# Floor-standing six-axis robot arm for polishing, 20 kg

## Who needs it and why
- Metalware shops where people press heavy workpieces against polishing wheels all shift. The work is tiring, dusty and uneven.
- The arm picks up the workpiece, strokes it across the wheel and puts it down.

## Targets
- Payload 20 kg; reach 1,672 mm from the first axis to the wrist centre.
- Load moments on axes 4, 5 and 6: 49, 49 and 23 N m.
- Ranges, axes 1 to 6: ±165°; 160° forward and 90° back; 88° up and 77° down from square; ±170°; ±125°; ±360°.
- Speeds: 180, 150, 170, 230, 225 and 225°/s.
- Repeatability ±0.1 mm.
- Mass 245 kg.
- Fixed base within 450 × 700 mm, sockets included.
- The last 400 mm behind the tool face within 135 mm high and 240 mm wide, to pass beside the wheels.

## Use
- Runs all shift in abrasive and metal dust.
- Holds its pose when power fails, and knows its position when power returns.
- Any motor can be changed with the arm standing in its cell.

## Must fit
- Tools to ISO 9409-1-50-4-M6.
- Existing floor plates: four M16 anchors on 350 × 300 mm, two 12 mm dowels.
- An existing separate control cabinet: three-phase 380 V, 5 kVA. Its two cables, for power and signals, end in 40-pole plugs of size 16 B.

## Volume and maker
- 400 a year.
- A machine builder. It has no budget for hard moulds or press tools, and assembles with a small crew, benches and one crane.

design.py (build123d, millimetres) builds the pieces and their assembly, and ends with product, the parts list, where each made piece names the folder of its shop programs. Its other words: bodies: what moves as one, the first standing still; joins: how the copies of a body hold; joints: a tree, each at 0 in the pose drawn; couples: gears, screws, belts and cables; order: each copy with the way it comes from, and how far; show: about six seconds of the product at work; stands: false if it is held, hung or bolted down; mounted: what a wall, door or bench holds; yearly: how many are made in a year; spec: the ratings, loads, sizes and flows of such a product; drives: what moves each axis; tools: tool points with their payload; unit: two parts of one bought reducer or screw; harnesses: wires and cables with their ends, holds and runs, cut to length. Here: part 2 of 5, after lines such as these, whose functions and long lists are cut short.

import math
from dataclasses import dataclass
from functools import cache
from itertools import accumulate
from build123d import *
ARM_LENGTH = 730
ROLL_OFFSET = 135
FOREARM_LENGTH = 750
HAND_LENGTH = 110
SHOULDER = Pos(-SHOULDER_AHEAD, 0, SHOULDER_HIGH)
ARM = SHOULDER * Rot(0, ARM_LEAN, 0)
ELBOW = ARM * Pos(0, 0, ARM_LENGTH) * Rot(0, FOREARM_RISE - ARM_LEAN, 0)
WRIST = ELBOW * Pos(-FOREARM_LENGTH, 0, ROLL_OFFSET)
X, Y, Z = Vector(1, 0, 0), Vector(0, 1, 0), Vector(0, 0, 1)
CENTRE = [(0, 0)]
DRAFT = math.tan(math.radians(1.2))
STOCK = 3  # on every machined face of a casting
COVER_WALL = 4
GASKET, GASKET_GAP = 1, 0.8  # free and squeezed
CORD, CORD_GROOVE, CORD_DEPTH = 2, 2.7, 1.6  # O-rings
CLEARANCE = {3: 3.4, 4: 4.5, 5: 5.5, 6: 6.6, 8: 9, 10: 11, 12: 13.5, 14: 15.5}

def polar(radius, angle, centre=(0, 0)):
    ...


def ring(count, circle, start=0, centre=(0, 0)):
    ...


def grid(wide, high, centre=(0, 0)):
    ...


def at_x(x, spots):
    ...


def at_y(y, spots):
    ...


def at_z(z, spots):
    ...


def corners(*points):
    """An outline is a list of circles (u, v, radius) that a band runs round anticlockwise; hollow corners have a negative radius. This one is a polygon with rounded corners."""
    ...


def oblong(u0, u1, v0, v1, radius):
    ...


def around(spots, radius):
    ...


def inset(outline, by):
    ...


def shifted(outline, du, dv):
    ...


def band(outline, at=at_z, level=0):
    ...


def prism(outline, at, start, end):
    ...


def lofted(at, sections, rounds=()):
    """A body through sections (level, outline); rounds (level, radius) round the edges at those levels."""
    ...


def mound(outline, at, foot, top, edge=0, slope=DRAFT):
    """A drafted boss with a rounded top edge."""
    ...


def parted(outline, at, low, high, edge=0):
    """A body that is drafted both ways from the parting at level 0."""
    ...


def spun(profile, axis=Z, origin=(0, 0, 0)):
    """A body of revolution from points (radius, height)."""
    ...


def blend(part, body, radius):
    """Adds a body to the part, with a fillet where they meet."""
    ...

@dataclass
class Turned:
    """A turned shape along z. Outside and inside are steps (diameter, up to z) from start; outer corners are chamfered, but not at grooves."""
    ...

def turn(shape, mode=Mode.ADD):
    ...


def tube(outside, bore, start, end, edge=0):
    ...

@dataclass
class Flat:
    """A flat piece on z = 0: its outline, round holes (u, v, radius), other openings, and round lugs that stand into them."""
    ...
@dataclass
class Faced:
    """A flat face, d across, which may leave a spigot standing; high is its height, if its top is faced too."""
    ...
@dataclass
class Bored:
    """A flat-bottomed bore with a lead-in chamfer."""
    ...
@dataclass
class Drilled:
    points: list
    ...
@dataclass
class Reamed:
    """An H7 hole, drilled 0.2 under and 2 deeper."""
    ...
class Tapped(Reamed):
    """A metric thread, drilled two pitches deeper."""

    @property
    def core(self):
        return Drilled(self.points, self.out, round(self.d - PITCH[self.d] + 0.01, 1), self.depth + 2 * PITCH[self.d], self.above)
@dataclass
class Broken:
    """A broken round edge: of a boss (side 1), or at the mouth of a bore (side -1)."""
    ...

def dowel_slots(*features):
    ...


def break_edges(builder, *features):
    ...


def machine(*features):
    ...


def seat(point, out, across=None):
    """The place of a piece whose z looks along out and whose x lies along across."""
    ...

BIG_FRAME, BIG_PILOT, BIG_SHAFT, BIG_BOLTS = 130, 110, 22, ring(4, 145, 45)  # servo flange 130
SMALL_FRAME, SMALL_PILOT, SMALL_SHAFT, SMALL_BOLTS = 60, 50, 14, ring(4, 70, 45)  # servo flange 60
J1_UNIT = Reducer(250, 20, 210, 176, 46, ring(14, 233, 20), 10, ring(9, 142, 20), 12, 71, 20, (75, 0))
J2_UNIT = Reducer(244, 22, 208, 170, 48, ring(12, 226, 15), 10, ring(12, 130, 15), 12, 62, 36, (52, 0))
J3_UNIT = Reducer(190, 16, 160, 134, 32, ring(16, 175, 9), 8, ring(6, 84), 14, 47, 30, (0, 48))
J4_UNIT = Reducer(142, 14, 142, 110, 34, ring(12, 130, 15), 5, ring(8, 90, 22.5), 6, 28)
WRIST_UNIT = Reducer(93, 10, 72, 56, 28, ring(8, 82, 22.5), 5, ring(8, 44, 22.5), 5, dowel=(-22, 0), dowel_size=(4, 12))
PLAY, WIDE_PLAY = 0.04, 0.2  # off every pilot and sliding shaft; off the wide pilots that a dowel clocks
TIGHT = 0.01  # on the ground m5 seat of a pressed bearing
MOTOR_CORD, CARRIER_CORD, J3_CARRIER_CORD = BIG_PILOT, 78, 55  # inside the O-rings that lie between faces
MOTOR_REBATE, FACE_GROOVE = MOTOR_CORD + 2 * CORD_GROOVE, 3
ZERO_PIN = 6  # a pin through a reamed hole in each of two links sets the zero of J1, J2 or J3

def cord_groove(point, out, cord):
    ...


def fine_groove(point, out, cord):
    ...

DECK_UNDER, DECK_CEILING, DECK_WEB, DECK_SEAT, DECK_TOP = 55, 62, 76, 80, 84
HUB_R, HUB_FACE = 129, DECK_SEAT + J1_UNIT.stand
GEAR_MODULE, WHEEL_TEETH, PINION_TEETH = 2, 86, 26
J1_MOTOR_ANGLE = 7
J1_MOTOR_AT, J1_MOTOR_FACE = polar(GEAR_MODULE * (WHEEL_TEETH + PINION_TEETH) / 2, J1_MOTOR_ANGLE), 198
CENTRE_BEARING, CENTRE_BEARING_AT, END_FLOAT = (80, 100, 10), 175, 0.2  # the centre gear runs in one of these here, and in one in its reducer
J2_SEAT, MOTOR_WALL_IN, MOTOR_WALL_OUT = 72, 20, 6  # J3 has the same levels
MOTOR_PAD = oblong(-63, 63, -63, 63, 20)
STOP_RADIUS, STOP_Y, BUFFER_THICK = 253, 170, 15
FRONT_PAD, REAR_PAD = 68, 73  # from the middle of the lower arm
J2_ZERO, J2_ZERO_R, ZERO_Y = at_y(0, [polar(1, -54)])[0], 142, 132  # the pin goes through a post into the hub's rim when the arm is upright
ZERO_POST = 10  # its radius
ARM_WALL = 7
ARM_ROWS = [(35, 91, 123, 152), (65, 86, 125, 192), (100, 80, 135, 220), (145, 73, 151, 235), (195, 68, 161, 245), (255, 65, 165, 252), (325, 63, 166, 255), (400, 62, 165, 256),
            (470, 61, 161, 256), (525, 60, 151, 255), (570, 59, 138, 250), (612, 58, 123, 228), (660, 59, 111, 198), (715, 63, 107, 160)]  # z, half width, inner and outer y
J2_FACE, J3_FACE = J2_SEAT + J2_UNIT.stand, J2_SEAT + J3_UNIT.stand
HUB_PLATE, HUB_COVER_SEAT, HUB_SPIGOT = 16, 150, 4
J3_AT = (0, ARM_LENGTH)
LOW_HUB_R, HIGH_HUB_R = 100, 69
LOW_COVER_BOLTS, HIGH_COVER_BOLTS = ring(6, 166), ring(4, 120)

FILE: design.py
LOW_POCKETS = [corners((-36, 150, 5), (36, 150, 5), (0, 246, 5)), corners((9, 260, 5), (58, 140, 5), (51, 260, 5)), corners((-9, 260, 5), (-51, 260, 5), (-58, 140, 5))]
HIGH_POCKETS = [corners((0, 560, 5), (30, 638, 5), (-30, 638, 5)), corners((7, 545, 5), (46, 545, 5), (46, 644, 5)), corners((-7, 545, 5), (-46, 644, 5), (-46, 545, 5))]
LOW_FLOOR, HIGH_FLOOR = 181, 161
ARM_PADS, ARM_PAD_FOOT, ARM_PAD_FACE = [oblong(-45, 45, z - 14, z + 14, 10) for z in (250, 540)], 246, 258  # the arm lies on them to be machined; they are cored from behind
J3_PAD, J3_PAD_FOOT, J3_PAD_FACE = oblong(124, 154, 630, 654, 5), -50, -80  # stops the elbow's front pin before the wrist can reach the shoulder
CLAMP_SPAN, CLAMP_HIGH = 40, 42  # DIN 3015-1, size 4
ARM_CLAMPS = [Vector(0, 190, 150), Vector(0, 182, 612)]
CLAMP_POSTS = [clamp + X * u for clamp in ARM_CLAMPS for u, _ in ring(2, CLAMP_SPAN)]
EARTH_POST = Vector(28, 190, 112)
LOWER_ARM = {
    "holding holes": Drilled([*at_y(LOW_FLOOR, [(0, 158), (0, 172)]), *at_y(HIGH_FLOOR, [(0, 600), (0, 628)])], -Y, 6.6, ARM_WALL + 2),  # stay open as drains
    "J2 face": Faced(at_y(J2_FACE, CENTRE), -Y, 2 * LOW_HUB_R + 6, J2_UNIT.bore - PLAY, HUB_SPIGOT),
    "J3 face": Faced(at_y(J3_FACE, [J3_AT]), -Y, 2 * HIGH_HUB_R + 6, J3_UNIT.bore - PLAY, HUB_SPIGOT),
    "J2 groove": cord_groove(Y * J2_FACE, -Y, CARRIER_CORD),
    "J3 groove": cord_groove(Vector(0, J3_FACE, ARM_LENGTH), -Y, J3_CARRIER_CORD),
    "J2 holes": Drilled(at_y(J2_FACE, J2_UNIT.output_bolts), -Y, CLEARANCE[12], HUB_PLATE + 1),
    "J3 holes": Drilled(at_y(J3_FACE, shifted(J3_UNIT.output_bolts, *J3_AT)), -Y, CLEARANCE[14], HUB_PLATE + 1),
    "drains": Tapped([Vector(0, J2_FACE + HUB_PLATE, 0), Vector(0, J3_FACE + HUB_PLATE, ARM_LENGTH)], Y, 10, HUB_PLATE + HUB_SPIGOT + 3),  # old grease leaves both reducers through their outputs
    "J2 zero hole": Bored([Y * ZERO_Y + J2_ZERO * LOW_HUB_R], J2_ZERO, ZERO_PIN, 12),
    "J3 zero hole": Bored([Vector(0, ZERO_Y, ARM_LENGTH + HIGH_HUB_R)], Z, ZERO_PIN, 11),
    "J2 cover seat": Bored(at_y(HUB_COVER_SEAT + STOCK, CENTRE), Y, 180, STOCK, above=3),
    "J3 cover seat": Bored(at_y(HUB_COVER_SEAT + STOCK, [J3_AT]), Y, 132, STOCK, above=3),
    "J2 pocket": Bored(at_y(HUB_COVER_SEAT, CENTRE), Y, 154, HUB_COVER_SEAT - J2_FACE - HUB_PLATE),
    "J3 pocket": Bored(at_y(HUB_COVER_SEAT, [J3_AT]), Y, 109, HUB_COVER_SEAT - J3_FACE - HUB_PLATE),
    "cover threads": Tapped(at_y(HUB_COVER_SEAT, LOW_COVER_BOLTS + shifted(HIGH_COVER_BOLTS, *J3_AT)), Y, 4, 10),
    "clamp seats": Bored([post + Y * STOCK for post in (*CLAMP_POSTS, EARTH_POST)], Y, 20, STOCK, above=1),
    "clamp threads": Tapped(CLAMP_POSTS, Y, 6, 10),
    "earth thread": Tapped([EARTH_POST], Y, 5, 11),
    "front thread": Tapped([Vector(-62, 198, 412)], -X, 8, ARM_WALL + 3, above=1),  # for the user's hose clip
    "J2 hub edge": Broken(at_y(J2_FACE, CENTRE), -Y, 2 * LOW_HUB_R),
    "J3 hub edge": Broken(at_y(J3_FACE, [J3_AT]), -Y, 2 * HIGH_HUB_R),
}
ARM_SLOTS = {"J2 dowel slot": J2_UNIT.dowel_slot(Y * J2_FACE), "J3 dowel slot": J3_UNIT.dowel_slot(Vector(0, J3_FACE, ARM_LENGTH))}


def arm_beam(wall, rows):
    sections = []
    for z, half, inner, outer in rows:
        w, y0, y1, r = half - wall, inner + wall, outer - wall, 12 - wall
        crown = w * DRAFT
        sections.append(band(corners((0, y0, 0), (w, y0 + crown, r), (w, y1 - crown, r), (0, y1, 0), (-w, y1 - crown, r), (-w, y0 + crown, r)), at_z, z))
    return Solid.make_loft(sections)


@cache
def arm_body():
    with BuildPart() as body:
        add(arm_beam(0, ARM_ROWS))
        add(prism(corners((0, 680, 0), (80, 676, 0), (80, 760, 0), (-80, 760, 0), (-80, 676, 0)), at_y, HUB_COVER_SEAT - 4, 300), mode=Mode.SUBTRACT)
        for centre, radius, face in ((CENTRE[0], LOW_HUB_R, J2_FACE), (J3_AT, HIGH_HUB_R, J3_FACE)):
            faces = parted(oblong(face - HUB_SPIGOT - STOCK, HUB_COVER_SEAT + STOCK + 1, centre[1] - 120, centre[1] + 120, 5), at_x, -110, 110)
            add(prism(around([centre], radius), at_y, 80, 170) & faces)
        add(parted(oblong(166.5, 198, STOP_RADIUS - 15, STOP_RADIUS + 15, 7), at_x, -FRONT_PAD, REAR_PAD, 2))
        add(mound(J3_PAD, at_x, J3_PAD_FOOT, J3_PAD_FACE, 2))
        add([mound(pad, at_y, ARM_PAD_FOOT, ARM_PAD_FACE, 1) for pad in ARM_PADS])
    return body.part


@cache
def arm_room():
    """The cable way, with its mouths over both hubs"""
    low, high = ARM_CLAMPS
    with BuildPart() as room:
        add(arm_beam(ARM_WALL, ARM_ROWS[2:-1]))
        add([mound(inset(pad, ARM_WALL), at_y, ARM_PAD_FOOT - ARM_WALL, ARM_PAD_FACE - ARM_WALL, 3) for pad in ARM_PADS])
        add(prism(oblong(100, LOW_FLOOR + ARM_WALL, 138, 268, 8), at_x, -100, 100), mode=Mode.SUBTRACT)
        add(prism(oblong(80, HIGH_FLOOR + ARM_WALL, 537, 680, 8), at_x, -100, 100), mode=Mode.SUBTRACT)
        add(prism([(0, 0, 91), (0, 62, 56)], at_y, HUB_COVER_SEAT + STOCK, 270))
        add(prism([(0, 62, 54), (0, low.Z - 14, 44)], at_y, low.Y + STOCK, 270))
        add(prism([(0, high.Z + 12, 42), (0, 700, 42)], at_y, high.Y + STOCK, 270))
        add(prism(around([J3_AT], 67), at_y, HUB_COVER_SEAT + STOCK, 270))
        for centre, pocket in ((CENTRE[0], LOWER_ARM["J2 pocket"]), (J3_AT, LOWER_ARM["J3 pocket"])):
            add(prism(around([centre], pocket.d / 2 - STOCK), at_y, HUB_COVER_SEAT - pocket.depth + STOCK, 200))
        add([prism([(p.X, p.Z, 9)], at_y, HIGH_FLOOR, p.Y + STOCK) for p in CLAMP_POSTS], mode=Mode.SUBTRACT)
        add(prism([(EARTH_POST.X, EARTH_POST.Z, 7)], at_y, 135, EARTH_POST.Y + STOCK), mode=Mode.SUBTRACT)
    return room.part


@cache
def arm_pockets():
    """The two groups of three pockets in the inner face."""
    posts = [prism([(p.X, p.Z, 8)], at_y, p.Y - 18, p.Y) for p in CLAMP_POSTS]
    return [[mound(pocket, at_y, floor - 60, floor, 3).cut(*posts) for pocket in pockets] for pockets, floor in ((LOW_POCKETS, LOW_FLOOR), (HIGH_POCKETS, HIGH_FLOOR))]


def make_lower_arm():
    with BuildPart() as arm:
        add(arm_body())
        add(arm_room(), mode=Mode.SUBTRACT)
        for pockets in arm_pockets():
            add(pockets, mode=Mode.SUBTRACT)
        machine(*LOWER_ARM.values())
        dowel_slots(*ARM_SLOTS.values())
    return arm.part


# ---------------------------------------------------------------- Elbow housing, about J3, with the forearm toward -x
J4_AT = (0, ROLL_OFFSET)
ELBOW_SIDE, ELBOW_BACK, ELBOW_NOSE, ELBOW_WALL, ELBOW_EDGE = 91, 142, -194, 6, 30
ELBOW_HULL = corners((-178, 226, 36), (-164, 104, 50), (-50, 9, 50), (200, 9, 36), (200, 203, 36))
NOSE_ROWS = [(ELBOW_NOSE - 6, ROLL_OFFSET, 79), (-168, 132, 86), (-120, 120, 88), (-30, 108, 88)]  # x, height of the centre, radius
BARREL_R, BARREL_FAR, BARREL_RIM = 103, 84, -160
EGG = [(0, 0, 91), (82, 35, 56)]
EGG_BOLTS = [polar(85, 155), polar(85, 244), polar(50, 45, EGG[1])]
J4_SEAT, J4_SEAL_D, J4_SEAL_WIDE = -148, 145, 10
CONDUIT_BOSS, CONDUIT_FACE, CONDUIT_FOOT, CONDUIT_BOSS_R = (-45, 165), 122, ELBOW_SIDE - 10, 24
BULKHEAD_BOLTS, BULKHEAD_DOWELS = grid(110, 126, (0, 114)), [(-20, 51), (20, 177)]
REAR_COVER_BOLTS = grid(90, 179, (0, 107.5))
REAR_WINDOW = oblong(ELBOW_WALL - ELBOW_SIDE, 78, 60, 168, 8)
J3_STOPS, J3_STOP_FACE, PIN_D, PIN_SUNK = [(-104, 76), (99, 73)], 100, 20, 40  # the arm meets them just beyond its range
STOP_POST_FOOT, STOP_POST_R = 40, 19.5
J3_PORTS, J3_PORT_Y, J3_PORT_R = [at_y(0, [polar(1, angle)])[0] for angle in (223, 268)], 57, 106
GAUGE_AT, GAUGE_FACE, GAUGE_D = (-81, 150), -188, 20  # a screw blanks the seat of a round gauge, which enters the roll flange's notch at the zero of J4
J3_ZERO_R = 110  # the pin goes through a post into the hub's rim when the forearm is square to the arm
ELBOW_HOUSING = {
    "skirt": Bored(at_y(BARREL_FAR, CENTRE), Y, J3_UNIT.flange + 2, BARREL_FAR - J2_SEAT, above=8),
    "reducer seat": Bored(at_y(J2_SEAT, CENTRE), Y, J3_UNIT.pilot, J3_UNIT.back + 1, 1),
    "case threads": Tapped(at_y(J2_SEAT, J3_UNIT.case_bolts), Y, 8, 21),
    "motor seat": Bored(at_y(MOTOR_WALL_IN, CENTRE), Y, BIG_PILOT, 18, above=1),
    "motor threads": Tapped(at_y(MOTOR_WALL_IN, BIG_BOLTS), Y, 8, 20),
    "conduit face": Faced(at_y(CONDUIT_FACE, [CONDUIT_BOSS]), Y, 70),
    "gland thread": Tapped(at_y(CONDUIT_FACE, [CONDUIT_BOSS]), Y, 32, 18),
    "stop faces": Faced(at_y(J3_STOP_FACE, J3_STOPS), Y, 40),
    "pin seats": Bored(at_y(J3_STOP_FACE, J3_STOPS), Y, PIN_D, PIN_SUNK, 0.5),
    "stop threads": Tapped(at_y(J3_STOP_FACE - PIN_SUNK, J3_STOPS), Y, 8, 16),
    "zero hole": Reamed([Vector(0, ZERO_Y, J3_ZERO_R + ZERO_POST)], Z, ZERO_PIN, 2 * ZERO_POST + 1),
    "rim": Faced(at_y(BARREL_RIM, CENTRE), -Y, 320),
    "motor face": Faced(at_y(MOTOR_WALL_OUT, CENTRE), -Y, 164, above=4),
    "cord rebate": Bored(at_y(MOTOR_WALL_OUT, CENTRE), -Y, MOTOR_REBATE, CORD_DEPTH),
    "dome threads": Tapped(at_y(BARREL_RIM, EGG_BOLTS), -Y, 5, 13),
    "nose": Faced(at_x(ELBOW_NOSE, [J4_AT]), -X, 200),
    "seal seat": Bored(at_x(ELBOW_NOSE, [J4_AT]), -X, J4_SEAL_D, J4_SEAL_WIDE + 1, 0.8),
    "roll seat": Bored(at_x(ELBOW_NOSE + J4_SEAL_WIDE + 1, [J4_AT]), -X, J4_UNIT.pilot, J4_SEAT - ELBOW_NOSE - J4_SEAL_WIDE - 1),
    "roll threads": Tapped(at_x(J4_SEAT, shifted(J4_UNIT.case_bolts, *J4_AT)), -X, 5, 13),
    "gauge seat": Bored(at_x(GAUGE_FACE - STOCK, [GAUGE_AT]), -X, 14, STOCK, above=4),
    "gauge thread": Tapped(at_x(GAUGE_FACE, [GAUGE_AT]), -X, 8, 14),
    "back": Faced(at_x(ELBOW_BACK, [(0, 108)]), X, 300),
    "bulkhead threads": Tapped(at_x(ELBOW_BACK, BULKHEAD_BOLTS), X, 6, 15),
    "dowel holes": Reamed(at_x(ELBOW_BACK, BULKHEAD_DOWELS), X, 5, 14),
    "cover threads": Tapped(at_x(ELBOW_BACK, REAR_COVER_BOLTS), X, 5, 14),
    **{f"port seat {k}": Bored([Y * J3_PORT_Y + out * (J3_PORT_R + STOCK)], out, 20, STOCK, above=3) for k, out in enumerate(J3_PORTS, 1)},
    **{f"grease port {k}": Tapped([Y * J3_PORT_Y + out * J3_PORT_R], out, 12, 32) for k, out in enumerate(J3_PORTS, 1)},
    "skirt edge": Broken(at_y(ELBOW_SIDE, CENTRE), Y, J3_UNIT.flange + 2, -1),
    "conduit edge": Broken(at_y(CONDUIT_FACE, [CONDUIT_BOSS]), Y, 2 * (CONDUIT_BOSS_R - (CONDUIT_FACE - CONDUIT_FOOT) * DRAFT)),
    "stop edges": Broken(at_y(J3_STOP_FACE, J3_STOPS), Y, 2 * (STOP_POST_R - (J3_STOP_FACE - STOP_POST_FOOT) * DRAFT)),
}


def stop_web(stop):
    """Ties a stop pin's post into the barrel."""
    return [(*stop, 18), (0.74 * stop[0], 0.74 * stop[1], 12)]


def elbow_nose(wall):
    return Solid.make_loft([band([(0, high, radius - wall)], at_x, x) for x, high, radius in NOSE_ROWS])


@cache
def elbow_body():
    with BuildPart() as body:
        add(parted(ELBOW_HULL, at_y, -ELBOW_SIDE, ELBOW_SIDE, ELBOW_EDGE))
        blend(body, mound(around([CONDUIT_BOSS], CONDUIT_BOSS_R), at_y, CONDUIT_FOOT, CONDUIT_FACE + STOCK), 4)
        add(elbow_nose(0))
        add(parted(oblong(ELBOW_NOSE - STOCK - 1, ELBOW_BACK + STOCK + 1, -50, 300, 5), at_y, -130, 130), mode=Mode.INTERSECT)
        add(mound(oblong(GAUGE_FACE - STOCK - 1, -140, GAUGE_AT[1] - 13, GAUGE_AT[1] + 13, 6), at_y, -40, 1 - ELBOW_SIDE, 3))
        add(parted(inset(EGG, BARREL_RIM * DRAFT), at_y, BARREL_RIM - STOCK, MOTOR_WALL_IN - 4))
        add(lofted(at_y, [(-26, around(CENTRE, 90)), (0, around(CENTRE, BARREL_R)), (BARREL_FAR, around(CENTRE, BARREL_R - BARREL_FAR * DRAFT))]))
        add([mound([lug], at_y, 0, BARREL_RIM - STOCK) for lug in around(EGG_BOLTS, 10.5)])
        add([mound(stop_web(stop), at_y, STOP_POST_FOOT, ELBOW_SIDE - 1) for stop in J3_STOPS])
        add([mound([post], at_y, STOP_POST_FOOT, J3_STOP_FACE + STOCK) for post in around(J3_STOPS, STOP_POST_R)])
        add(mound([(0, J3_ZERO_R, ZERO_POST)], at_y, ELBOW_SIDE - 3, ZERO_Y + ZERO_POST, 2))
        add([mound([(out.X * 94, out.Z * 94, 16)], at_y, 0, J2_SEAT, 3) for out in J3_PORTS])
        seat_r = J3_UNIT.pilot / 2 - STOCK
        add(spun([(0, MOTOR_WALL_OUT - STOCK), (51, MOTOR_WALL_OUT - STOCK), (52, MOTOR_WALL_IN), (seat_r, MOTOR_WALL_IN), (seat_r + 2, 110), (0, 110)], Y), mode=Mode.SUBTRACT)
    return body.part


@cache
def elbow_room():
    wall = ELBOW_WALL
    with BuildPart() as room:
        add(parted(inset(ELBOW_HULL, wall), at_y, wall - ELBOW_SIDE, ELBOW_SIDE - wall, ELBOW_EDGE - wall))
        add(elbow_nose(wall + 1))
        add(prism(oblong(J4_SEAT + 18, ELBOW_BACK - 12, -50, 300, 0), at_y, -100, 100), mode=Mode.INTERSECT)
        add(mound(inset(EGG, wall - STOCK), at_y, MOTOR_WALL_OUT + 2, BARREL_RIM - STOCK))
        add(prism(REAR_WINDOW, at_x, ELBOW_BACK - 14, ELBOW_BACK + 8))
        add(spun([(0, ELBOW_NOSE - 8), (68, ELBOW_NOSE - 8), (68, J4_SEAT - STOCK), (56, J4_SEAT - STOCK), (56, J4_SEAT + 20), (0, J4_SEAT + 20)], X, at_x(0, [J4_AT])[0]))
        add(prism(around([CONDUIT_BOSS], 17), at_y, 60, CONDUIT_FACE - 13))
        add(spun([(0, MOTOR_WALL_OUT + 2), (90, MOTOR_WALL_OUT + 2), (90, 32), (97, 40), (BARREL_R, J2_SEAT - 6), (BARREL_R, 100), (0, 100)], Y), mode=Mode.SUBTRACT)
        add(prism(MOTOR_PAD, at_y, MOTOR_WALL_OUT - STOCK, MOTOR_WALL_IN), mode=Mode.SUBTRACT)
        add([prism([lug], at_y, BARREL_RIM - 5, BARREL_RIM + 20) for lug in around(EGG_BOLTS, 7)], mode=Mode.SUBTRACT)
        add([prism(stop_web(stop), at_y, 34, J3_STOP_FACE) for stop in J3_STOPS], mode=Mode.SUBTRACT)
    return room.part


def make_elbow_housing():
    with BuildPart() as housing:
        add(elbow_body())
        add(elbow_room(), mode=Mode.SUBTRACT)
        machine(*ELBOW_HOUSING.values())
        break_edges(housing, ELBOW_HOUSING["nose"])
    return housing.part


# ---------------------------------------------------------------- Elbow dome and rear cover
CAP_RIM, CAP_CROWN, CAP_END, CAP_LUG = BARREL_RIM - GASKET_GAP, -205, -217, 15
BADGE_R, BADGE_RIM, BADGE_SUNK = 64, 9, 4
ELBOW_DOME = {
    "rim": Faced(at_y(CAP_RIM, CENTRE), Y, 320),
    "holes": Drilled(at_y(CAP_RIM, EGG_BOLTS), Y, CLEARANCE[5], CAP_LUG + 1),
    "screw seats": Bored(at_y(CAP_RIM - CAP_LUG - 2, EGG_BOLTS), -Y, 13, 2, above=1),
}


@cache
def elbow_dome_body():
    with BuildPart() as body:
        add(mound(EGG, at_y, CAP_RIM + STOCK, CAP_CROWN, 20, 0.08))
        blend(body, mound(around(CENTRE, BADGE_R), at_y, CAP_CROWN + 1, CAP_END, 2, 0.15), 3)
        add(mound(around(CENTRE, BADGE_R - BADGE_RIM), at_y, CAP_END - 1, CAP_END + BADGE_SUNK, 2, 0.4), mode=Mode.SUBTRACT)
        add([mound([flute], at_y, CAP_CROWN - 1, CAP_RIM - CAP_LUG - 2, 2) for flute in around(EGG_BOLTS, 10)], mode=Mode.SUBTRACT)
    return body.part


@cache
def elbow_dome_room():
    wall, foot = COVER_WALL, CAP_RIM + STOCK
    with BuildPart() as room:
        add(mound(inset(EGG, wall), at_y, foot, CAP_CROWN + wall, 20 - wall, 0.08))
        add([prism([post], at_y, CAP_CROWN, foot + 1) for post in around(EGG_BOLTS, 14)], mode=Mode.SUBTRACT)
        add(spun([(0, CAP_CROWN + wall + 1), (BADGE_R + 1, CAP_CROWN + wall + 1), (BADGE_R - wall, CAP_CROWN - 1), (BADGE_R - wall - 1, CAP_END + BADGE_SUNK + wall), (0, CAP_END + BADGE_SUNK + wall)], Y))
    return room.part


def make_elbow_dome():
    with BuildPart() as dome:
        add(elbow_dome_body())
        add(elbow_dome_room(), mode=Mode.SUBTRACT)
        machine(*ELBOW_DOME.values())
    return dome.part


TAIL_RIM, TAIL_KNEE, TAIL_END, TAIL_LUG = ELBOW_BACK + GASKET_GAP, 186, 236, 10
TAIL = oblong(-ELBOW_SIDE, ELBOW_SIDE, 10, 206, ELBOW_EDGE)
REAR_FLUTES = grid(90, 187, (0, 107.5))
REAR_COVER = {
    "rim": Faced(at_x(TAIL_RIM, [(0, 108)]), -X, 300),
    "holes": Drilled(at_x(TAIL_RIM, REAR_COVER_BOLTS), -X, CLEARANCE[5], TAIL_LUG + 1),
    "screw seats": Bored(at_x(TAIL_RIM + TAIL_LUG + 2, REAR_COVER_BOLTS), X, 11, 2, above=1),
}


def rear_cover_form(wall):
    sections = [(TAIL_RIM - STOCK, TAIL), (TAIL_KNEE, oblong(-87, 87, 20, 190, 38)), (TAIL_END - wall, oblong(-68, 72, 48, 158, 36))]
    return lofted(at_x, [(x, inset(outline, wall * share)) for (x, outline), share in zip(sections, (1, 1, 0.65))], [(TAIL_END - wall, 24 - wall), (TAIL_KNEE, 30 - wall)])


@cache
def rear_cover_body():
    return rear_cover_form(0).cut(*(mound([flute], at_x, TAIL_KNEE + 20, TAIL_RIM + TAIL_LUG + 2, 2) for flute in around(REAR_FLUTES, 12)))


@cache
def rear_cover_room():
    return rear_cover_form(COVER_WALL + 0.5).cut(*(prism([post], at_x, TAIL_END, TAIL_RIM - 5) for post in around(REAR_FLUTES, 16.5)))


def make_rear_cover():
    with BuildPart() as cover:
        add(rear_cover_body())
        add(rear_cover_room(), mode=Mode.SUBTRACT)
        machine(*REAR_COVER.values())
    return cover.part


# ---------------------------------------------------------------- Forearm neck and wrist fork, from the wrist centre back along x
NECK_FRONT, NECK_ROOT, NECK_R, NECK_WALL, ROOT_R, ROOT_THICK = 335, 540, 45, 7, 75, 12
NECK_FLARE = [(420, NECK_R), (442, 49), (470, 61), (500, 67), (NECK_ROOT - ROOT_THICK - 3, 71)]  # x, radius
ROOT_BOLTS, ROOT_PILOT = ring(6, 124, 30), 104
NECK_BOLTS, NECK_PILOT, NECK_WEB = ring(6, 56), 76, 14
NECK_SUNK, NECK_SEAM = 3.2, 0.2  # the spigot's end bears on the floor of the fork's pilot, under the screws, and the shoulder round it stays clear
NECK_SEAT = NECK_FRONT - NECK_SUNK
ROOT_DOWEL, NECK_DOWEL = polar(60, 0), polar(30, 30)
NECK = {
    "root": Faced(at_x(NECK_ROOT, CENTRE), X, 170),
    "root pilot": Bored(at_x(NECK_ROOT, CENTRE), X, ROOT_PILOT, 4, 0.8),
    "root holes": Drilled(at_x(NECK_ROOT, ROOT_BOLTS), X, CLEARANCE[8], ROOT_THICK + 1),
    "root dowel hole": Reamed(at_x(NECK_ROOT, [ROOT_DOWEL]), X, 5, 11),
    "web seats": Bored(at_x(NECK_FRONT + NECK_WEB + 2, NECK_BOLTS), X, 16, 2, above=1),
    "front": Faced(at_x(NECK_FRONT + NECK_SEAM, CENTRE), -X, 110, NECK_PILOT - PLAY, NECK_SUNK + NECK_SEAM),
    "web holes": Drilled(at_x(NECK_SEAT, NECK_BOLTS), -X, CLEARANCE[8], NECK_WEB + 4),
    "web dowel hole": Reamed(at_x(NECK_SEAT, [NECK_DOWEL]), -X, 5, 11),
    "flutes": Bored(at_x(440, ROOT_BOLTS), -X, 20, NECK_ROOT - ROOT_THICK - 440),
}


@cache
def neck_body():
    front, root = NECK_SEAT - STOCK, NECK_ROOT + STOCK
    with BuildPart() as body:
        with BuildSketch():
            with BuildLine():
                Spline(*NECK_FLARE, tangents=[(1, 0), (1, 0.15)])
                Polyline(NECK_FLARE[-1], (NECK_ROOT - ROOT_THICK, ROOT_R), (root + 2, ROOT_R), (root + 2, 0), (front - 2, 0), (front - 2, NECK_R), NECK_FLARE[0])
            make_face()
        revolve(axis=Axis.X)
        add(parted(oblong(front, root + 1, -100, 100, 5), at_y, -90, 90), mode=Mode.INTERSECT)
    return body.part


@cache
def neck_room():
    web, inner = NECK_FRONT + NECK_WEB + 2, NECK_R - NECK_WALL
    return spun([(0, NECK_FRONT - 10), (17, NECK_FRONT - 10), (17, web), (inner, web), (inner, 425), (47, 465), (47, NECK_ROOT + 10), (0, NECK_ROOT + 10)], X)


def make_forearm_neck():
    with BuildPart() as neck:
        add(neck_body())
        add(neck_room(), mode=Mode.SUBTRACT)
        machine(*NECK.values())
    return neck.part


FORK_R, FORK_SIDE, CHEEK_IN, CHEEK_SEAT, THROAT, COLLAR_R = 58, 68, 50, 60, 94, 55
FORK_OUTLINE = [(0, 0, FORK_R), (258, 20 - FORK_R, 20), (286, -10, 20), (286, 10, 20), (258, FORK_R - 20, 20)]
SIDE_BOLT_X = (56, 158, 260)
SIDE_BOLTS = [(x, way * z) for way in (-1, 1) for x, z in (polar(53, 135), *((x, 53) for x in SIDE_BOLT_X))]
J5_MOTOR_X, J6_MOTOR_X, MOTOR_PLATE_BOLTS = 140, 215, grid(40, 76)  # for belts of 400 and 550
FORK_WINDOW, FORK_ROOF = oblong(106, 268, -33, 33, 6), 52
J5_ZERO, J5_ZERO_PIN = (-51, 0), 4  # a pin through the far cheek enters the wrist body at the zero of J5; the cover and its gasket close the hole
FORK = {
    **{f"{name} {side}": feature for side, way, motor in (("far", 1, J5_MOTOR_X), ("near", -1, J6_MOTOR_X)) for name, feature in {
        "face": Faced(at_y(way * FORK_SIDE, [(125, 0)]), way * Y, 400),
        "flange seat": Bored(at_y(way * FORK_SIDE, CENTRE), way * Y, WRIST_UNIT.flange + 1, FORK_SIDE - CHEEK_SEAT),
        "bore": Bored(at_y(way * CHEEK_SEAT, CENTRE), way * Y, WRIST_UNIT.pilot, CHEEK_SEAT - CHEEK_IN + 1, 0.5),
        "flange threads": Tapped(at_y(way * CHEEK_SEAT, WRIST_UNIT.case_bolts), way * Y, 5, 12),
        "cover threads": Tapped(at_y(way * FORK_SIDE, SIDE_BOLTS), way * Y, 4, 11),
        "plate threads": Tapped(at_y(way * FORK_SIDE, shifted(MOTOR_PLATE_BOLTS, motor, 0)), way * Y, 4, 11),
    }.items()},
    "zero hole": Reamed(at_y(FORK_SIDE, [J5_ZERO]), Y, J5_ZERO_PIN, FORK_SIDE - CHEEK_IN + 1),
    "collar": Faced(at_x(NECK_FRONT, CENTRE), X, 130),
    "neck pilot": Bored(at_x(NECK_FRONT, CENTRE), X, NECK_PILOT, NECK_SUNK, 0.5),
    "neck threads": Tapped(at_x(NECK_SEAT, NECK_BOLTS), X, 8, 18),
    "dowel hole": Reamed(at_x(NECK_SEAT, [NECK_DOWEL]), X, 5, 11),
    "gland thread": Tapped(at_x(NECK_SEAT, CENTRE), X, 20, 19),
}


@cache
def fork_body():
    side = FORK_SIDE + STOCK
    with BuildPart() as body:
        add(parted(inset(FORK_OUTLINE, -FORK_SIDE * DRAFT), at_y, -side, side))
        add(spun([(0, 250), (COLLAR_R, 250), (COLLAR_R, NECK_FRONT - 8), (COLLAR_R - 13, NECK_FRONT + 5), (0, NECK_FRONT + 5)], X) & parted(oblong(200, NECK_FRONT + STOCK, -80, 80, 5), at_y, -70, 70))
    return body.part


@cache
def fork_rooms():
    """The motor room with its windows, and the throat between the cheeks."""
    side = FORK_SIDE + STOCK
    with BuildPart() as room:
        add(prism(corners((THROAT + 7, -FORK_ROOF, 6), (262, -FORK_ROOF, 12), (299, -15, 12), (299, 15, 12), (262, FORK_ROOF, 12), (THROAT + 7, FORK_ROOF, 6)), at_y, 9 - FORK_SIDE, FORK_SIDE - 9))
        fillet(room.edges().filter_by(lambda e: abs(e.center().Y) > 1), 5)
        add(mound(around(CENTRE, COLLAR_R - 7), at_x, 250, NECK_FRONT - 18, 5))
        add(prism(FORK_WINDOW, at_y, -side, side))
    with BuildPart() as throat:
        add(prism(oblong(-FORK_R - 20, THROAT, -CHEEK_IN, CHEEK_IN, 12), at_z, -FORK_R - 5, FORK_R + 5))
        add(prism(around(CENTRE, WRIST_UNIT.pilot / 2 - STOCK), at_y, -side, side))
    return [room.part, throat.part]


def make_wrist_fork():
    with BuildPart() as fork:
        add(fork_body())
        add(fork_rooms(), mode=Mode.SUBTRACT)
        machine(*FORK.values())
    return fork.part


SIDE_RIM, SIDE_KNEE, SIDE_TOP, SIDE_LUG = FORK_SIDE + GASKET_GAP, 85, 106, 11
SIDE_FLUTES = [(x, way * z) for way in (-1, 1) for x, z in (polar(56.5, 135), *((x, 56.5) for x in SIDE_BOLT_X))]
PLATE_ROOM, PLATE_ROOM_DEEP = oblong(J5_MOTOR_X - 40, J6_MOTOR_X + 40, -47, 47, 6), 6  # milled over the motor plate
SIDE_COVER = {
    "rim": Faced(at_y(SIDE_RIM, [(125, 0)]), -Y, 400),
    "cap room": Bored(at_y(SIDE_RIM, CENTRE), -Y, WRIST_UNIT.flange + 2, 6),
    "holes": Drilled(at_y(SIDE_RIM, SIDE_BOLTS), -Y, CLEARANCE[4], SIDE_LUG + 1),
    "screw seats": Bored(at_y(SIDE_RIM + SIDE_LUG + 1.5, SIDE_BOLTS), Y, 7.5, 1.5, above=1),
}

def side_cover_form(wall):
    sections = [(SIDE_RIM - STOCK, inset(FORK_OUTLINE, wall)), (SIDE_KNEE - wall / 3, inset(FORK_OUTLINE, wall + 1)), (SIDE_TOP - wall, inset(FORK_OUTLINE, 14 + wall / 2))]
    return lofted(at_y, sections, [(SIDE_TOP - wall, 6 - wall), (SIDE_KNEE - wall / 3, 12 - wall)])


@cache
def side_cover_body():
    return side_cover_form(0).cut(*(mound([flute], at_y, SIDE_TOP + 1, SIDE_RIM + SIDE_LUG + 1.5) for flute in around(SIDE_FLUTES, 8.5)))


@cache
def side_cover_room():
    return side_cover_form(COVER_WALL).cut(*(prism([post], at_y, SIDE_TOP, SIDE_RIM - 5) for post in [*around(SIDE_FLUTES, 11.5), (J5_ZERO[0] - 4, 0, 9)]))


def make_side_cover():
    with BuildPart() as cover:
        add(side_cover_body())
        add(side_cover_room(), mode=Mode.SUBTRACT)
        add(prism(PLATE_ROOM, at_y, SIDE_RIM - STOCK, SIDE_RIM + PLATE_ROOM_DEEP), mode=Mode.SUBTRACT)
        machine(*SIDE_COVER.values())
    return cover.part


# ---------------------------------------------------------------- Wrist body
KNUCKLE_R, KNUCKLE_SIDE, KNUCKLE_SEAT, GEAR_ROOM = 44, 48, 35, 54
J5_FACE = CHEEK_SEAT - WRIST_UNIT.stand
J5_WEB = 8
TOOL_THICK, CAP_THICK, CAP_BOSS = 12, 4, 40
J6_FACE = TOOL_THICK - HAND_LENGTH
KNUCKLE_FRONT = J6_FACE + WRIST_UNIT.stand + WRIST_UNIT.thick + CAP_THICK
WRIST_PORTS = [(0, -12), (0, 12)]
TRUNNION_BOLTS = ring(6, 63, 30)
BODY_CORD, SPLINE_CORD = 53, 66  # inside the O-rings on the body's two reducer faces, and under the input caps
WRIST_BODY = {
    "far face": Faced(at_y(KNUCKLE_SIDE, CENTRE), Y, 110),
    "far recess": Bored(at_y(KNUCKLE_SIDE, CENTRE), Y, WRIST_UNIT.pilot + 2, KNUCKLE_SIDE - KNUCKLE_SEAT),
    "output seat": Bored(at_y(KNUCKLE_SEAT, CENTRE), Y, WRIST_UNIT.output, KNUCKLE_SEAT - J5_FACE, 0.5),
    "output holes": Drilled(at_y(J5_FACE, WRIST_UNIT.output_bolts), Y, CLEARANCE[5], J5_WEB + 1),
    "output groove": fine_groove(Y * J5_FACE, Y, BODY_CORD),
    "zero hole": Reamed(at_y(WRIST_UNIT.flange / 2, [J5_ZERO]), Y, J5_ZERO_PIN, 8),
    "near face": Faced(at_y(-KNUCKLE_SIDE, CENTRE), -Y, 110),
    "near recess": Bored(at_y(-KNUCKLE_SIDE, CENTRE), -Y, WRIST_UNIT.pilot + 2, KNUCKLE_SIDE - KNUCKLE_SEAT),
    "gear room": Bored(at_y(-KNUCKLE_SEAT, CENTRE), -Y, GEAR_ROOM, KNUCKLE_SEAT + J5_FACE - J5_WEB, 0.5),
    "trunnion threads": Tapped(at_y(-KNUCKLE_SEAT, TRUNNION_BOLTS), -Y, 4, 12),
    "front": Faced(at_x(KNUCKLE_FRONT, CENTRE), -X, 110),
    "cap seat": Bored(at_x(KNUCKLE_FRONT, CENTRE), -X, CAP_BOSS, 40, 0.5),
    "cap groove": fine_groove(X * KNUCKLE_FRONT, -X, BODY_CORD),
    "case threads": Tapped(at_x(KNUCKLE_FRONT, WRIST_UNIT.case_bolts), -X, 5, 13),
    "port seats": Bored(at_z(-KNUCKLE_R, WRIST_PORTS), -Z, 12, 1.5, above=1),
    "grease ports": Tapped(at_z(1.5 - KNUCKLE_R, WRIST_PORTS), -Z, 6, 19),
}


@cache
def wrist_body():
    side, front, r = KNUCKLE_SIDE + STOCK, KNUCKLE_FRONT - STOCK, WRIST_UNIT.flange / 2
    with BuildPart() as body:
        add(prism(around(CENTRE, KNUCKLE_R), at_y, -60, 60))
        add(spun([(0, front - 3), (r, front - 3), (r, -34), (38, -16), (0, -16)], X))
        add(parted(oblong(front, 60, -side, side, 2), at_z, -50, 50), mode=Mode.INTERSECT)
    return body.part


@cache
def wrist_room():
    side, web, r = KNUCKLE_SIDE + STOCK, J5_FACE - J5_WEB - 2, GEAR_ROOM / 2 - 2
    with BuildPart() as room:
        add(spun([(0, -side), (35, -side), (35, -KNUCKLE_SEAT - 2), (r, -KNUCKLE_SEAT - 2), (r, web), (14, web), (14, KNUCKLE_SEAT + 2), (35, KNUCKLE_SEAT + 2), (35, side), (0, side)], Y))
        add(prism(around(CENTRE, CAP_BOSS / 2 - 2), at_x, KNUCKLE_FRONT - STOCK, 0))
    return room.part


def make_wrist_body():
    with BuildPart() as wrist:
        add(wrist_body())
        add(wrist_room(), mode=Mode.SUBTRACT)
        machine(*WRIST_BODY.values())
    return wrist.part


# ---------------------------------------------------------------- Keys to DIN 6885 A; each lies on the +x side of its shaft
@dataclass
class Key:
    shaft: float
    wide: int
    long: int
    sunk: float

    @property
    def top(self):
        return self.shaft / 2 - self.sunk + self.wide

    @property
    def roof(self):
        return self.top + 0.3

    def at(self, z):
        return seat((self.shaft / 2 - self.sunk, 0, z), X, Z)


BIG_KEY, PULLEY_KEY, WAVE_KEY, MITRE_KEY = Key(BIG_SHAFT, 6, 32, 3.5), Key(SMALL_SHAFT, 5, 16, 3), Key(12, 4, 12, 2.5), Key(10, 3, 12, 1.8)
SMALL_KEY = Key(SMALL_SHAFT, 5, 25, 3)


def key_seat(key, z):
    with BuildSketch(Plane(key.at(z))) as slot:
        SlotOverall(key.long, key.wide)
    extrude(slot.sketch, key.wide, mode=Mode.SUBTRACT)


def keyway(key, hub):
    add(prism(oblong(0, key.roof, -key.wide / 2, key.wide / 2, 0), at_z, hub.start, hub.end), mode=Mode.SUBTRACT)


def make_key(key):
    with BuildPart() as bar:
        with BuildSketch():
            SlotOverall(key.long, key.wide)
        extrude(amount=key.wide)
    return bar.part


# ---------------------------------------------------------------- Servo motors: flange on z = 0, shaft along +z, angled sockets on the +y side that look along +x
@dataclass
class Socket:
    plug: str
    mouth: Vector
    outline: list
    depth: float


@dataclass
class Motor:
    name: str
    grams: int
    frame: int
    pilot: int
    bolts: list
    key: Key
    flange: int
    spigot: int
    collar: int
    reach: int
    stator: int
    brake: int
    length: int
    power: Socket
    signal: Socket

    @property
    def key_at(self):
        return (self.collar + self.reach) / 2

    @property
    def journal(self):
        return 5 * math.ceil(self.key.shaft / 5)

    @property
    def bearings(self):
        return [-2 - self.flange, 2 - self.stator]

    @property
    def holes(self):
        return Tapped(at_z(0, self.bolts), Z, 5, self.flange) if self.frame == SMALL_FRAME else Drilled(at_z(0, self.bolts), Z, CLEARANCE[8], self.flange)


BIG_FRONT, SMALL_FRONT = (BIG_FRAME, BIG_PILOT, BIG_BOLTS, BIG_KEY, 12, 5, 8, 45), (SMALL_FRAME, SMALL_PILOT, SMALL_BOLTS, SMALL_KEY, 8, 3, 3, 30)
M17, M12 = around(CENTRE, 10.7), around(CENTRE, 7.7)
HEAVY_MOTOR = Motor("AC servo motor, flange 130, 3 kW 380 V 8 A, 9.55 N m, 28.6 peak, to 5000 rpm, with shaft seal, 24 V brake of 18 N m and absolute encoder", 10500, *BIG_FRONT, 125, 167, 197,
                    Socket("M17 6", Vector(-14, 78, -146), M17, 10), Socket("M12 8", Vector(-14, 58, -182), M12, 9))
ELBOW_MOTOR = Motor("AC servo motor, flange 130, 1.5 kW 380 V 4.5 A, 4.77 N m, 14.3 peak, to 5000 rpm, with shaft seal, 24 V brake of 18 N m and absolute encoder", 7500, *BIG_FRONT, 98, 140, 170,
                    Socket("M17 6", Vector(4, 78, -119), M17, 10), Socket("M12 8", Vector(-14, 58, -155), M12, 9))
LIGHT_MOTOR = Motor("AC servo motor, flange 60, 400 W 380 V 1.4 A, 1.27 N m, 3.8 peak, to 5000 rpm, with tapped flange, 24 V brake of 1.5 N m and absolute encoder", 1600, *SMALL_FRONT, 62, 88, 124,
                    Socket("Mini-Fit 2x3", Vector(-12, 23, -97), oblong(-5, 5, -7.2, 7.2, 0.2), 9), Socket("Micro-Fit 2x4", Vector(-12, 23, -115), oblong(-3.7, 3.7, -6.7, 6.7, 0.2), 6))
ROTOR_SHARE = 0.52  # of the frame


def motor_case(motor, start, end):
    with BuildSketch(Plane.XY.offset(-end)) as section:
        Rectangle(motor.frame, motor.frame)
        with GridLocations(motor.frame - 4, motor.frame - 4, 2, 2):
            Circle(0.2 * motor.frame, mode=Mode.SUBTRACT)
    extrude(section.sketch, end - start)


def motor_socket(socket):
    x, y, z = socket.mouth
    outline = shifted(socket.outline, y, z)
    add(prism(inset(outline, -1.5), at_x, x - socket.depth - 8, x))
    add(prism(oblong(0.62 * y, y, z - 6, z + 6, 0), at_x, x - socket.depth - 7, x - 1))
    add(prism(outline, at_x, x - socket.depth, x), mode=Mode.SUBTRACT)
    if len(outline) == 1:
        add(prism(inset(outline, 3.5), at_x, x - socket.depth, x))


def make_stator(motor):
    front, rear = motor.bearings
    with BuildPart() as stator:
        with BuildSketch():
            Rectangle(motor.frame, motor.frame)
            Circle(math.hypot(*motor.bolts[0]) + 8 - 3 * (motor.frame == SMALL_FRAME), mode=Mode.INTERSECT)
        extrude(amount=-motor.flange)
        motor_case(motor, motor.flange, motor.stator)
        turn(Turned(-1, [(motor.pilot - PLAY, motor.spigot)]))
        turn(Turned(-motor.stator, [(motor.journal + 1, rear), (2 * motor.journal, rear + motor.flange), (ROTOR_SHARE * motor.frame + 1, front), (2 * motor.journal, front + motor.flange),
                                    (motor.journal + 0.1, motor.spigot)], edge=0), Mode.SUBTRACT)
        machine(motor.holes)
    return stator.part


SHAFT_END_THREAD = Tapped(at_z(HEAVY_MOTOR.reach, CENTRE), Z, 6, 16)


def make_rotor(motor):
    (front, rear), d = motor.bearings, motor.journal - PLAY
    with BuildPart() as rotor:
        turn(Turned(-motor.brake - 14, [(20, -motor.brake - 12), (9, -motor.brake + 2), (d, -motor.stator - 8), (0.6 * motor.frame, -motor.stator - 2), (d, rear + motor.flange + 0.05),
                                        (d + 4, rear + motor.flange + 3), (ROTOR_SHARE * motor.frame, front - 3), (d + 4, front - 0.05), (d, motor.collar), (motor.key.shaft - PLAY / 2, motor.reach)]))
        key_seat(motor.key, motor.key_at)
        if motor.frame == BIG_FRAME:
            machine(SHAFT_END_THREAD)
    return rotor.part


def make_brake(motor):
    with BuildPart() as brake:
        motor_case(motor, motor.stator, motor.brake)
        if motor.frame == SMALL_FRAME:
            add(prism(oblong(-20, -13, 17, 26, 0), at_z, -motor.brake - 1, 1 - motor.brake))
        motor_socket(motor.power)
        turn(Turned(-motor.brake, [(motor.journal + 2, -motor.stator - 8.3), (0.6 * motor.frame + 2, -motor.stator)], edge=0), Mode.SUBTRACT)
        add(encoder_cap(motor), mode=Mode.SUBTRACT)
    return brake.part


def encoder_cap(motor):
    return mound(around(CENTRE, 48) if motor.frame == BIG_FRAME else oblong(-28, 24, -24, 16, 6), at_z, -motor.brake, -motor.length, 3, 0)


def make_encoder(motor):
    with BuildPart() as encoder:
        add(encoder_cap(motor))
        motor_socket(motor.signal)
        machine(Bored(at_z(-motor.brake, CENTRE), Z, 0.42 * motor.frame, 24))
    return encoder.part


def make_ring(shape):
    with BuildPart() as ring_part:
        turn(shape)
    return ring_part.part


def make_motor_bearing(motor):
    return make_ring(tube(2 * motor.journal, motor.journal, 0, motor.flange, 0.3))


J1_MOTOR = seat((*J1_MOTOR_AT, J1_MOTOR_FACE), -Z, -Y)
J2_MOTOR = SHOULDER * seat(Y * MOTOR_WALL_OUT, Y, X)
J3_MOTOR = ELBOW * seat(Y * MOTOR_WALL_OUT, Y, Z)
J4_MOTOR_AT = (-50.5, 121.5)  # for a belt of 240; at the end of its slots the motor is still 3 from the cast wall
J4_MOTOR = ELBOW * seat((ELBOW_BACK, *J4_MOTOR_AT), X, Z)
J5_MOTOR = WRIST * seat((J5_MOTOR_X, FORK_SIDE, 0), Y, X)
J6_MOTOR = WRIST * seat((J6_MOTOR_X, -FORK_SIDE, 0), -Y, X)
HEAVY_MOTORS, LIGHT_MOTORS = [J1_MOTOR, J2_MOTOR], [J4_MOTOR, J5_MOTOR, J6_MOTOR]

# ---------------------------------------------------------------- Cycloidal reducers of J1 to J3: the flange's seat on z = 0, the output toward +z
J1_REDUCER, J2_REDUCER, J3_REDUCER = seat(Z * HUB_FACE, -Z, X), SHOULDER * seat(Y * J2_SEAT, Y, X), ELBOW * seat(Y * J2_SEAT, Y, X)
J2_OUTPUT, J3_OUTPUT = (ARM * seat((0, J2_SEAT, z), Y, X) for z in (0, ARM_LENGTH))
RACE_DEEP, RACE_WIDE, CASE_SHORT, PILOT_LONG, PILOT_CORD = 5, 14, 8, 11, -6
CENTRE_GEAR_FACE, CENTRE_GEAR_D, CENTRE_COLLAR, WHEEL_PILOT, WHEEL_BOLTS = -28, 112, 83.5, 80, ring(6, 98)
CENTRE_GEAR = Turned(CENTRE_GEAR_FACE - 4, [(WHEEL_PILOT - PLAY, CENTRE_GEAR_FACE), (CENTRE_GEAR_D, -14), (CENTRE_COLLAR, -CENTRE_BEARING[2]), (CENTRE_BEARING[0] - PLAY, 0)], [(J1_UNIT.bore, 0)])
INPUT_BEARING = tube(CENTRE_BEARING[1], CENTRE_BEARING[0], -CENTRE_BEARING[2], 0, 0.3)
CRANK_WAYS = Bored(at_z(J1_UNIT.stand, ring(3, 110)), Z, 7, J1_UNIT.stand + J1_UNIT.back)  # the grease passes the carrier along its three cranks, which are not drawn
CENTRE_GEAR_THREADS = Tapped(at_z(CENTRE_GEAR_FACE, WHEEL_BOLTS), -Z, 6, 13)
INPUT_HUB, INPUT_HUB_END, J2_INPUT_END, J3_INPUT_END = 40, 52, 102, 82


def facing(spots):
    """A casting's hole pattern, as the unit that faces it has it."""
    return [(u, -v) for u, v in spots]


def races(unit):
    return [4 - unit.back, unit.stand - CASE_SHORT - 6 - RACE_WIDE]


def output_threads(unit):
    return Tapped(at_z(unit.stand, facing(unit.output_bolts)), Z, unit.output_size, 2 * unit.output_size + 1)


def output_holes(unit):
    return [output_threads(unit), *([unit.dowel_hole(at_z(unit.stand, facing([unit.dowel])), Z)] if unit.dowel else [])]


def case_holes(unit, start=0):
    return Bored(at_z(start + unit.thick, facing(unit.case_bolts)), Z, CLEARANCE[unit.case_size], unit.thick)


def main_bearing(unit, start=0, play=0):
    return tube(unit.output + 2 * RACE_DEEP, unit.output - 2 * RACE_DEEP - 2 * play, start - play, start + RACE_WIDE + play)


def make_cycloidal_case(unit):
    pilot, front = unit.pilot - PLAY, unit.stand - CASE_SHORT
    with BuildPart() as case:
        turn(Turned(-unit.back, [(unit.pilot - 10, -PILOT_LONG), (pilot, PILOT_CORD - CORD_GROOVE / 2), (unit.pilot - 2 * CORD_DEPTH, PILOT_CORD + CORD_GROOVE / 2), (pilot, 0),
                                 (unit.flange, unit.thick), (unit.pilot - 4, front)], [(unit.output + 0.2, front)]))
        for start in races(unit):
            turn(main_bearing(unit, start), Mode.SUBTRACT)
        machine(case_holes(unit))
    return case.part


def make_carrier(unit):
    centre = [(CENTRE_GEAR_D + 8, INPUT_BEARING.start), (CENTRE_BEARING[1], 0), (CENTRE_BEARING[1] - 6, 1)]
    hollow = centre if unit is J1_UNIT else [(INPUT_HUB + 2, INPUT_HUB_END + MOTOR_WALL_OUT - J2_SEAT + 2), (30, unit.stand - 14)]
    with BuildPart() as carrier:
        turn(Turned(-unit.back, [(unit.output - PLAY, unit.stand)], [*hollow, (unit.bore, unit.stand)]))
        for start in races(unit):
            turn(main_bearing(unit, start, PLAY), Mode.SUBTRACT)
        machine(*output_holes(unit), *[CRANK_WAYS] * (unit is J1_UNIT))
    return carrier.part


def make_centre_gear():
    with BuildPart() as gear:
        turn(CENTRE_GEAR)
        machine(CENTRE_GEAR_THREADS)
    return gear.part


def make_input_gear(end):
    hub = tube(INPUT_HUB, BIG_SHAFT, HEAVY_MOTOR.collar, HEAVY_MOTOR.reach + 1)
    with BuildPart() as gear:
        turn(Turned(hub.start, [(INPUT_HUB, INPUT_HUB_END), (24, end - 12), (28, end)], [*hub.inside, (CLEARANCE[6], end)]))
        keyway(BIG_KEY, hub)
    return gear.part


# ---------------------------------------------------------------- J1 spur stage and cable sleeve
PRESSURE_ANGLE, BACKLASH = math.radians(20), 0.08
WHEEL_WIDE, WHEEL_RECESS, WHEEL_JOURNAL = 14, 5, CENTRE_BEARING_AT - HUB_FACE + CENTRE_GEAR_FACE
WHEEL = Turned(0, [(GEAR_MODULE * (WHEEL_TEETH + 2), WHEEL_WIDE), (CENTRE_COLLAR, WHEEL_JOURNAL), (CENTRE_BEARING[0] + TIGHT, WHEEL_JOURNAL + CENTRE_BEARING[2])],
               [(WHEEL_PILOT, WHEEL_RECESS), (J1_UNIT.bore, WHEEL_JOURNAL + CENTRE_BEARING[2])])
WHEEL_HOLES = {"holes": Drilled(at_z(WHEEL_WIDE, WHEEL_BOLTS), Z, CLEARANCE[6], WHEEL_WIDE + 0.5), "screw seats": Bored(at_z(WHEEL_WIDE, WHEEL_BOLTS), Z, 11, 5)}
PINION_HUB, PINION_TEETH_FROM = 38, 28
PINION = Turned(HEAVY_MOTOR.collar, [(PINION_HUB, PINION_TEETH_FROM), (GEAR_MODULE * (PINION_TEETH + 2), 46)], [(BIG_SHAFT, 46)])
PINION_THREAD = Tapped([Vector(PINION_HUB / 2, 0, 18)], X, 6, 9)
J1_WHEEL = Pos(0, 0, HUB_FACE - CENTRE_GEAR_FACE) * Rot(0, 0, J1_MOTOR_ANGLE + 180 / WHEEL_TEETH)
J1_ROTOR = seat(J1_MOTOR.position, -Z, -Vector(*J1_MOTOR_AT))
SLEEVE_D, SLEEVE_CORD, SLEEVE_TOP = 68, 67, J1_MOTOR_FACE + 3
J1_SLEEVE = Turned(DECK_UNDER - 1, [(SLEEVE_D - PLAY, SLEEVE_CORD - CORD_GROOVE / 2), (SLEEVE_D - 2 * CORD_DEPTH, SLEEVE_CORD + CORD_GROOVE / 2), (SLEEVE_D - PLAY, DECK_SEAT - 4),
                                    (75, DECK_SEAT), (SLEEVE_D, SLEEVE_TOP)], [(60, SLEEVE_TOP)], 1)


def tooth_gap(module, teeth):
    """One side of an involute gap about angle 0, as (radius, angle): the root's end, the fillet's middle, then foot, middle and top of the flank."""
    pitch, root = module * teeth / 2, module * (teeth / 2 - 1.25)

    def flank(radius):
        roll = math.acos(min(1, pitch * math.cos(PRESSURE_ANGLE) / radius))
        return radius, math.degrees(math.pi / 2 / teeth + BACKLASH / 2 / pitch + math.tan(roll) - roll - math.tan(PRESSURE_ANGLE) + PRESSURE_ANGLE)

    foot = flank(root + 0.45 * module)
    return [(root, foot[1] - math.degrees(0.4 * module / root)), (root + 0.13 * module, foot[1] - math.degrees(0.13 * module / root)), foot, flank(pitch), flank(pitch + 1.2 * module)]


def gap_face(module, teeth):
    left, right = ([polar(radius, way * angle) for radius, angle in tooth_gap(module, teeth)] for way in (1, -1))
    with BuildLine() as edge:
        for side in (left, right):
            ThreePointArc(*side[:3])
            ThreePointArc(*side[2:])
        Line(left[0], right[0])
        Line(left[-1], right[-1])
    return Face(edge.wire())


def spur_teeth(teeth, start, end):
    gap = Solid.extrude(gap_face(GEAR_MODULE, teeth), Z * (end - start))
    add([Pos(0, 0, start) * Rot(0, 0, 360 * k / teeth) * gap for k in range(teeth)], mode=Mode.SUBTRACT, clean=False)


def make_j1_wheel():
    with BuildPart() as wheel:
        turn(WHEEL)
        spur_teeth(WHEEL_TEETH, WHEEL.start, WHEEL_WIDE)
        machine(*WHEEL_HOLES.values())
    return wheel.part


def make_j1_pinion():
    with BuildPart() as pinion:
        turn(PINION)
        keyway(BIG_KEY, PINION)
        spur_teeth(PINION_TEETH, PINION_TEETH_FROM, PINION.end)
        machine(PINION_THREAD)
    return pinion.part


def make_j1_sleeve():
    with BuildPart() as sleeve:
        turn(J1_SLEEVE)
    return sleeve.part


# ---------------------------------------------------------------- J4: hollow strain wave unit, roll flange, drive tube and bulkhead; the unit's z looks toward the wrist
J4_REDUCER = ELBOW * seat((J4_SEAT, *J4_AT), -X, Y)
TUBE_D, TUBE_SEAT, TUBE_BORE, TUBE_FLAT = 32, 30, 26, 14.5
J4_RACE = tube(112, 98, 17, 27)
# The unit's hollow input shaft runs right through it, between the shoulders of two ball bearings, which take the generator's thrust both ways, and in a lip seal at each end
J4_SHAFT, J4_SHAFT_SEAT, J4_SHAFT_BEARING, J4_SHAFT_SEAL, J4_SHOULDER, J4_SEALS = 40, 52, 7, 5, 16, 25
J4_BEARING_END, J4_SHAFT_END, TUBE_END = J4_SHOULDER + J4_SHAFT_BEARING, J4_UNIT.stand - 2, -20
J4_CASE = Turned(-J4_SEALS - J4_SHAFT_SEAL, [(66, -20), (106, 0), (J4_UNIT.flange - PLAY, J4_UNIT.thick), (120, 30)],
                 [(J4_SHAFT_SEAT, -J4_SEALS), (J4_SHAFT_SEAT - 4, -J4_BEARING_END), (J4_SHAFT_SEAT, -J4_SHOULDER), (82.2, -2), (90, 13), (104.2, 30)])
J4_FLEXSPLINE = Turned(-14, [(82, 14), (104, 30.2), (J4_UNIT.output - PLAY, J4_UNIT.stand)],
                       [(80, 14), (J4_SHAFT_SEAT, J4_BEARING_END), (J4_SHAFT_SEAT - 4, J4_SEALS), (J4_SHAFT_SEAT, J4_UNIT.stand)], 0.3)
J4_GENERATOR = Turned(-44, [(J4_SHAFT - PLAY, PLAY - J4_SHOULDER), (J4_SHAFT + 4, -14), (79.9, -2), (J4_SHAFT + 4, J4_SHOULDER - PLAY), (J4_SHAFT - PLAY, J4_SHAFT_END)],
                      [(TUBE_SEAT, TUBE_END + 1), (J4_UNIT.bore, J4_SHAFT_END)])
DOG_SCREW, DOG_LONG, DOG_D, DOG_POINT, DOGS_AT = 5, 6, 3.5, 1.25, -37  # ISO 4028; two at each end enter holes in the drive tube, and are tightened on its flats
J4_GENERATOR_THREADS = [Tapped([out * J4_SHAFT / 2 + Z * DOGS_AT], out, DOG_SCREW, 6) for out in (X, Y)]
ROLL_LAND, ROLL_SLEEVE_D, ROLL_SLEEVE_BORE, ROLL_SLEEVE_SEAT, ROLL_SLEEVE_END, ROLL_WEB = 115, 22, 19, 21.5, 52, 13
ROLL_FACE = J4_SEAT + FOREARM_LENGTH - NECK_ROOT
ROLL_FLANGE = Turned(J4_UNIT.stand - 3, [(ROLL_LAND, J4_SEAT - ELBOW_NOSE + 2), (2 * ROOT_R, ROLL_FACE), (ROOT_PILOT - WIDE_PLAY, ROLL_FACE + 3.5)],
                     [(J4_UNIT.output, J4_UNIT.stand), (ROLL_SLEEVE_SEAT, ROLL_SLEEVE_END), (ROLL_SLEEVE_BORE, ROLL_SLEEVE_END + 2), (70, ROLL_FACE + 3.5)])
ROLL_HOLES = {
    "holes": Drilled(at_z(ROLL_FLANGE.end, J4_UNIT.output_bolts), Z, CLEARANCE[6], 33),
    "screw seats": Bored(at_z(ROLL_FLANGE.end, J4_UNIT.output_bolts), Z, 11, ROLL_FLANGE.end - J4_UNIT.stand - ROLL_WEB - 1),
    "neck threads": Tapped(at_z(ROLL_FACE, ROOT_BOLTS), Z, 8, 17),
    "dowel hole": Reamed(at_z(ROLL_FACE, [ROOT_DOWEL]), Z, 5, 10),
}
ZERO_NOTCH = Bored(at_z(ROLL_FACE, [(GAUGE_AT[0], ROLL_OFFSET - GAUGE_AT[1])]), Z, GAUGE_D, ROLL_FACE - ROLL_FLANGE.outside[0][1] + 0.5)
BULKHEAD_THICK, TUBE_BEARING = 8, (30, 42, 7)
BULKHEAD_BACK = J4_SEAT - ELBOW_BACK - BULKHEAD_THICK
TUBE_START = BULKHEAD_BACK - 23
DRIVE_TUBE = Turned(TUBE_START, [(TUBE_SEAT - PLAY / 2, BULKHEAD_BACK), (TUBE_SEAT + TIGHT, BULKHEAD_BACK + TUBE_BEARING[2]), (TUBE_D, J4_GENERATOR.start), (TUBE_SEAT - PLAY / 2, TUBE_END)],
                    [(TUBE_BORE, TUBE_END)], 0.3)
TUBE_FLATS, TUBE_FLAT_WIDE = (BULKHEAD_BACK - 5, DOGS_AT), 6
DOG_HOLES = [Drilled([out * TUBE_FLAT + Z * z for z in TUBE_FLATS], out, DOG_D, 2.5) for out in (X, Y)]
ROLL_SLEEVE = Turned(TUBE_START, [(ROLL_SLEEVE_SEAT - PLAY, TUBE_START + 8), (ROLL_SLEEVE_D, J4_UNIT.stand - 1), (ROLL_SLEEVE_SEAT - PLAY, ROLL_SLEEVE_END)], [(ROLL_SLEEVE_BORE, ROLL_SLEEVE_END)], 0.4)
SLEEVE_BUSH = Turned(TUBE_START - 3, [(24, TUBE_START + 7)], [(ROLL_SLEEVE_BORE - 0.5, TUBE_START), (ROLL_SLEEVE_SEAT - 0.13, TUBE_START + 7)], 0.4)  # keeps the wires off the turning steel edge
PLUGS_AT, PLUG_PITCH, PLUG_PLATE_BOLTS = (58, 118), 17, ring(2, 90, 90)  # the wrist's harness parts from the arm's here
TIE_BOLTS = ring(2, 12, 0, (-52, 0))  # of the bracket that holds it on the roll axis, from that axis
BELT_TRAVEL = 3


def slots(spots, radius):
    return [around(ring(2, BELT_TRAVEL, 0, spot), radius) for spot in spots]


def motor_slots(centre):
    return slots([centre], SMALL_PILOT / 2 + 0.2) + slots(shifted(SMALL_BOLTS, *centre), CLEARANCE[5] / 2)


BULKHEAD = Flat(BULKHEAD_THICK, oblong(-84, 84, 44, 183, 18), openings=[shifted(oblong(-14, 14, -37, 37, 8), *PLUGS_AT), *motor_slots(J4_MOTOR_AT)])
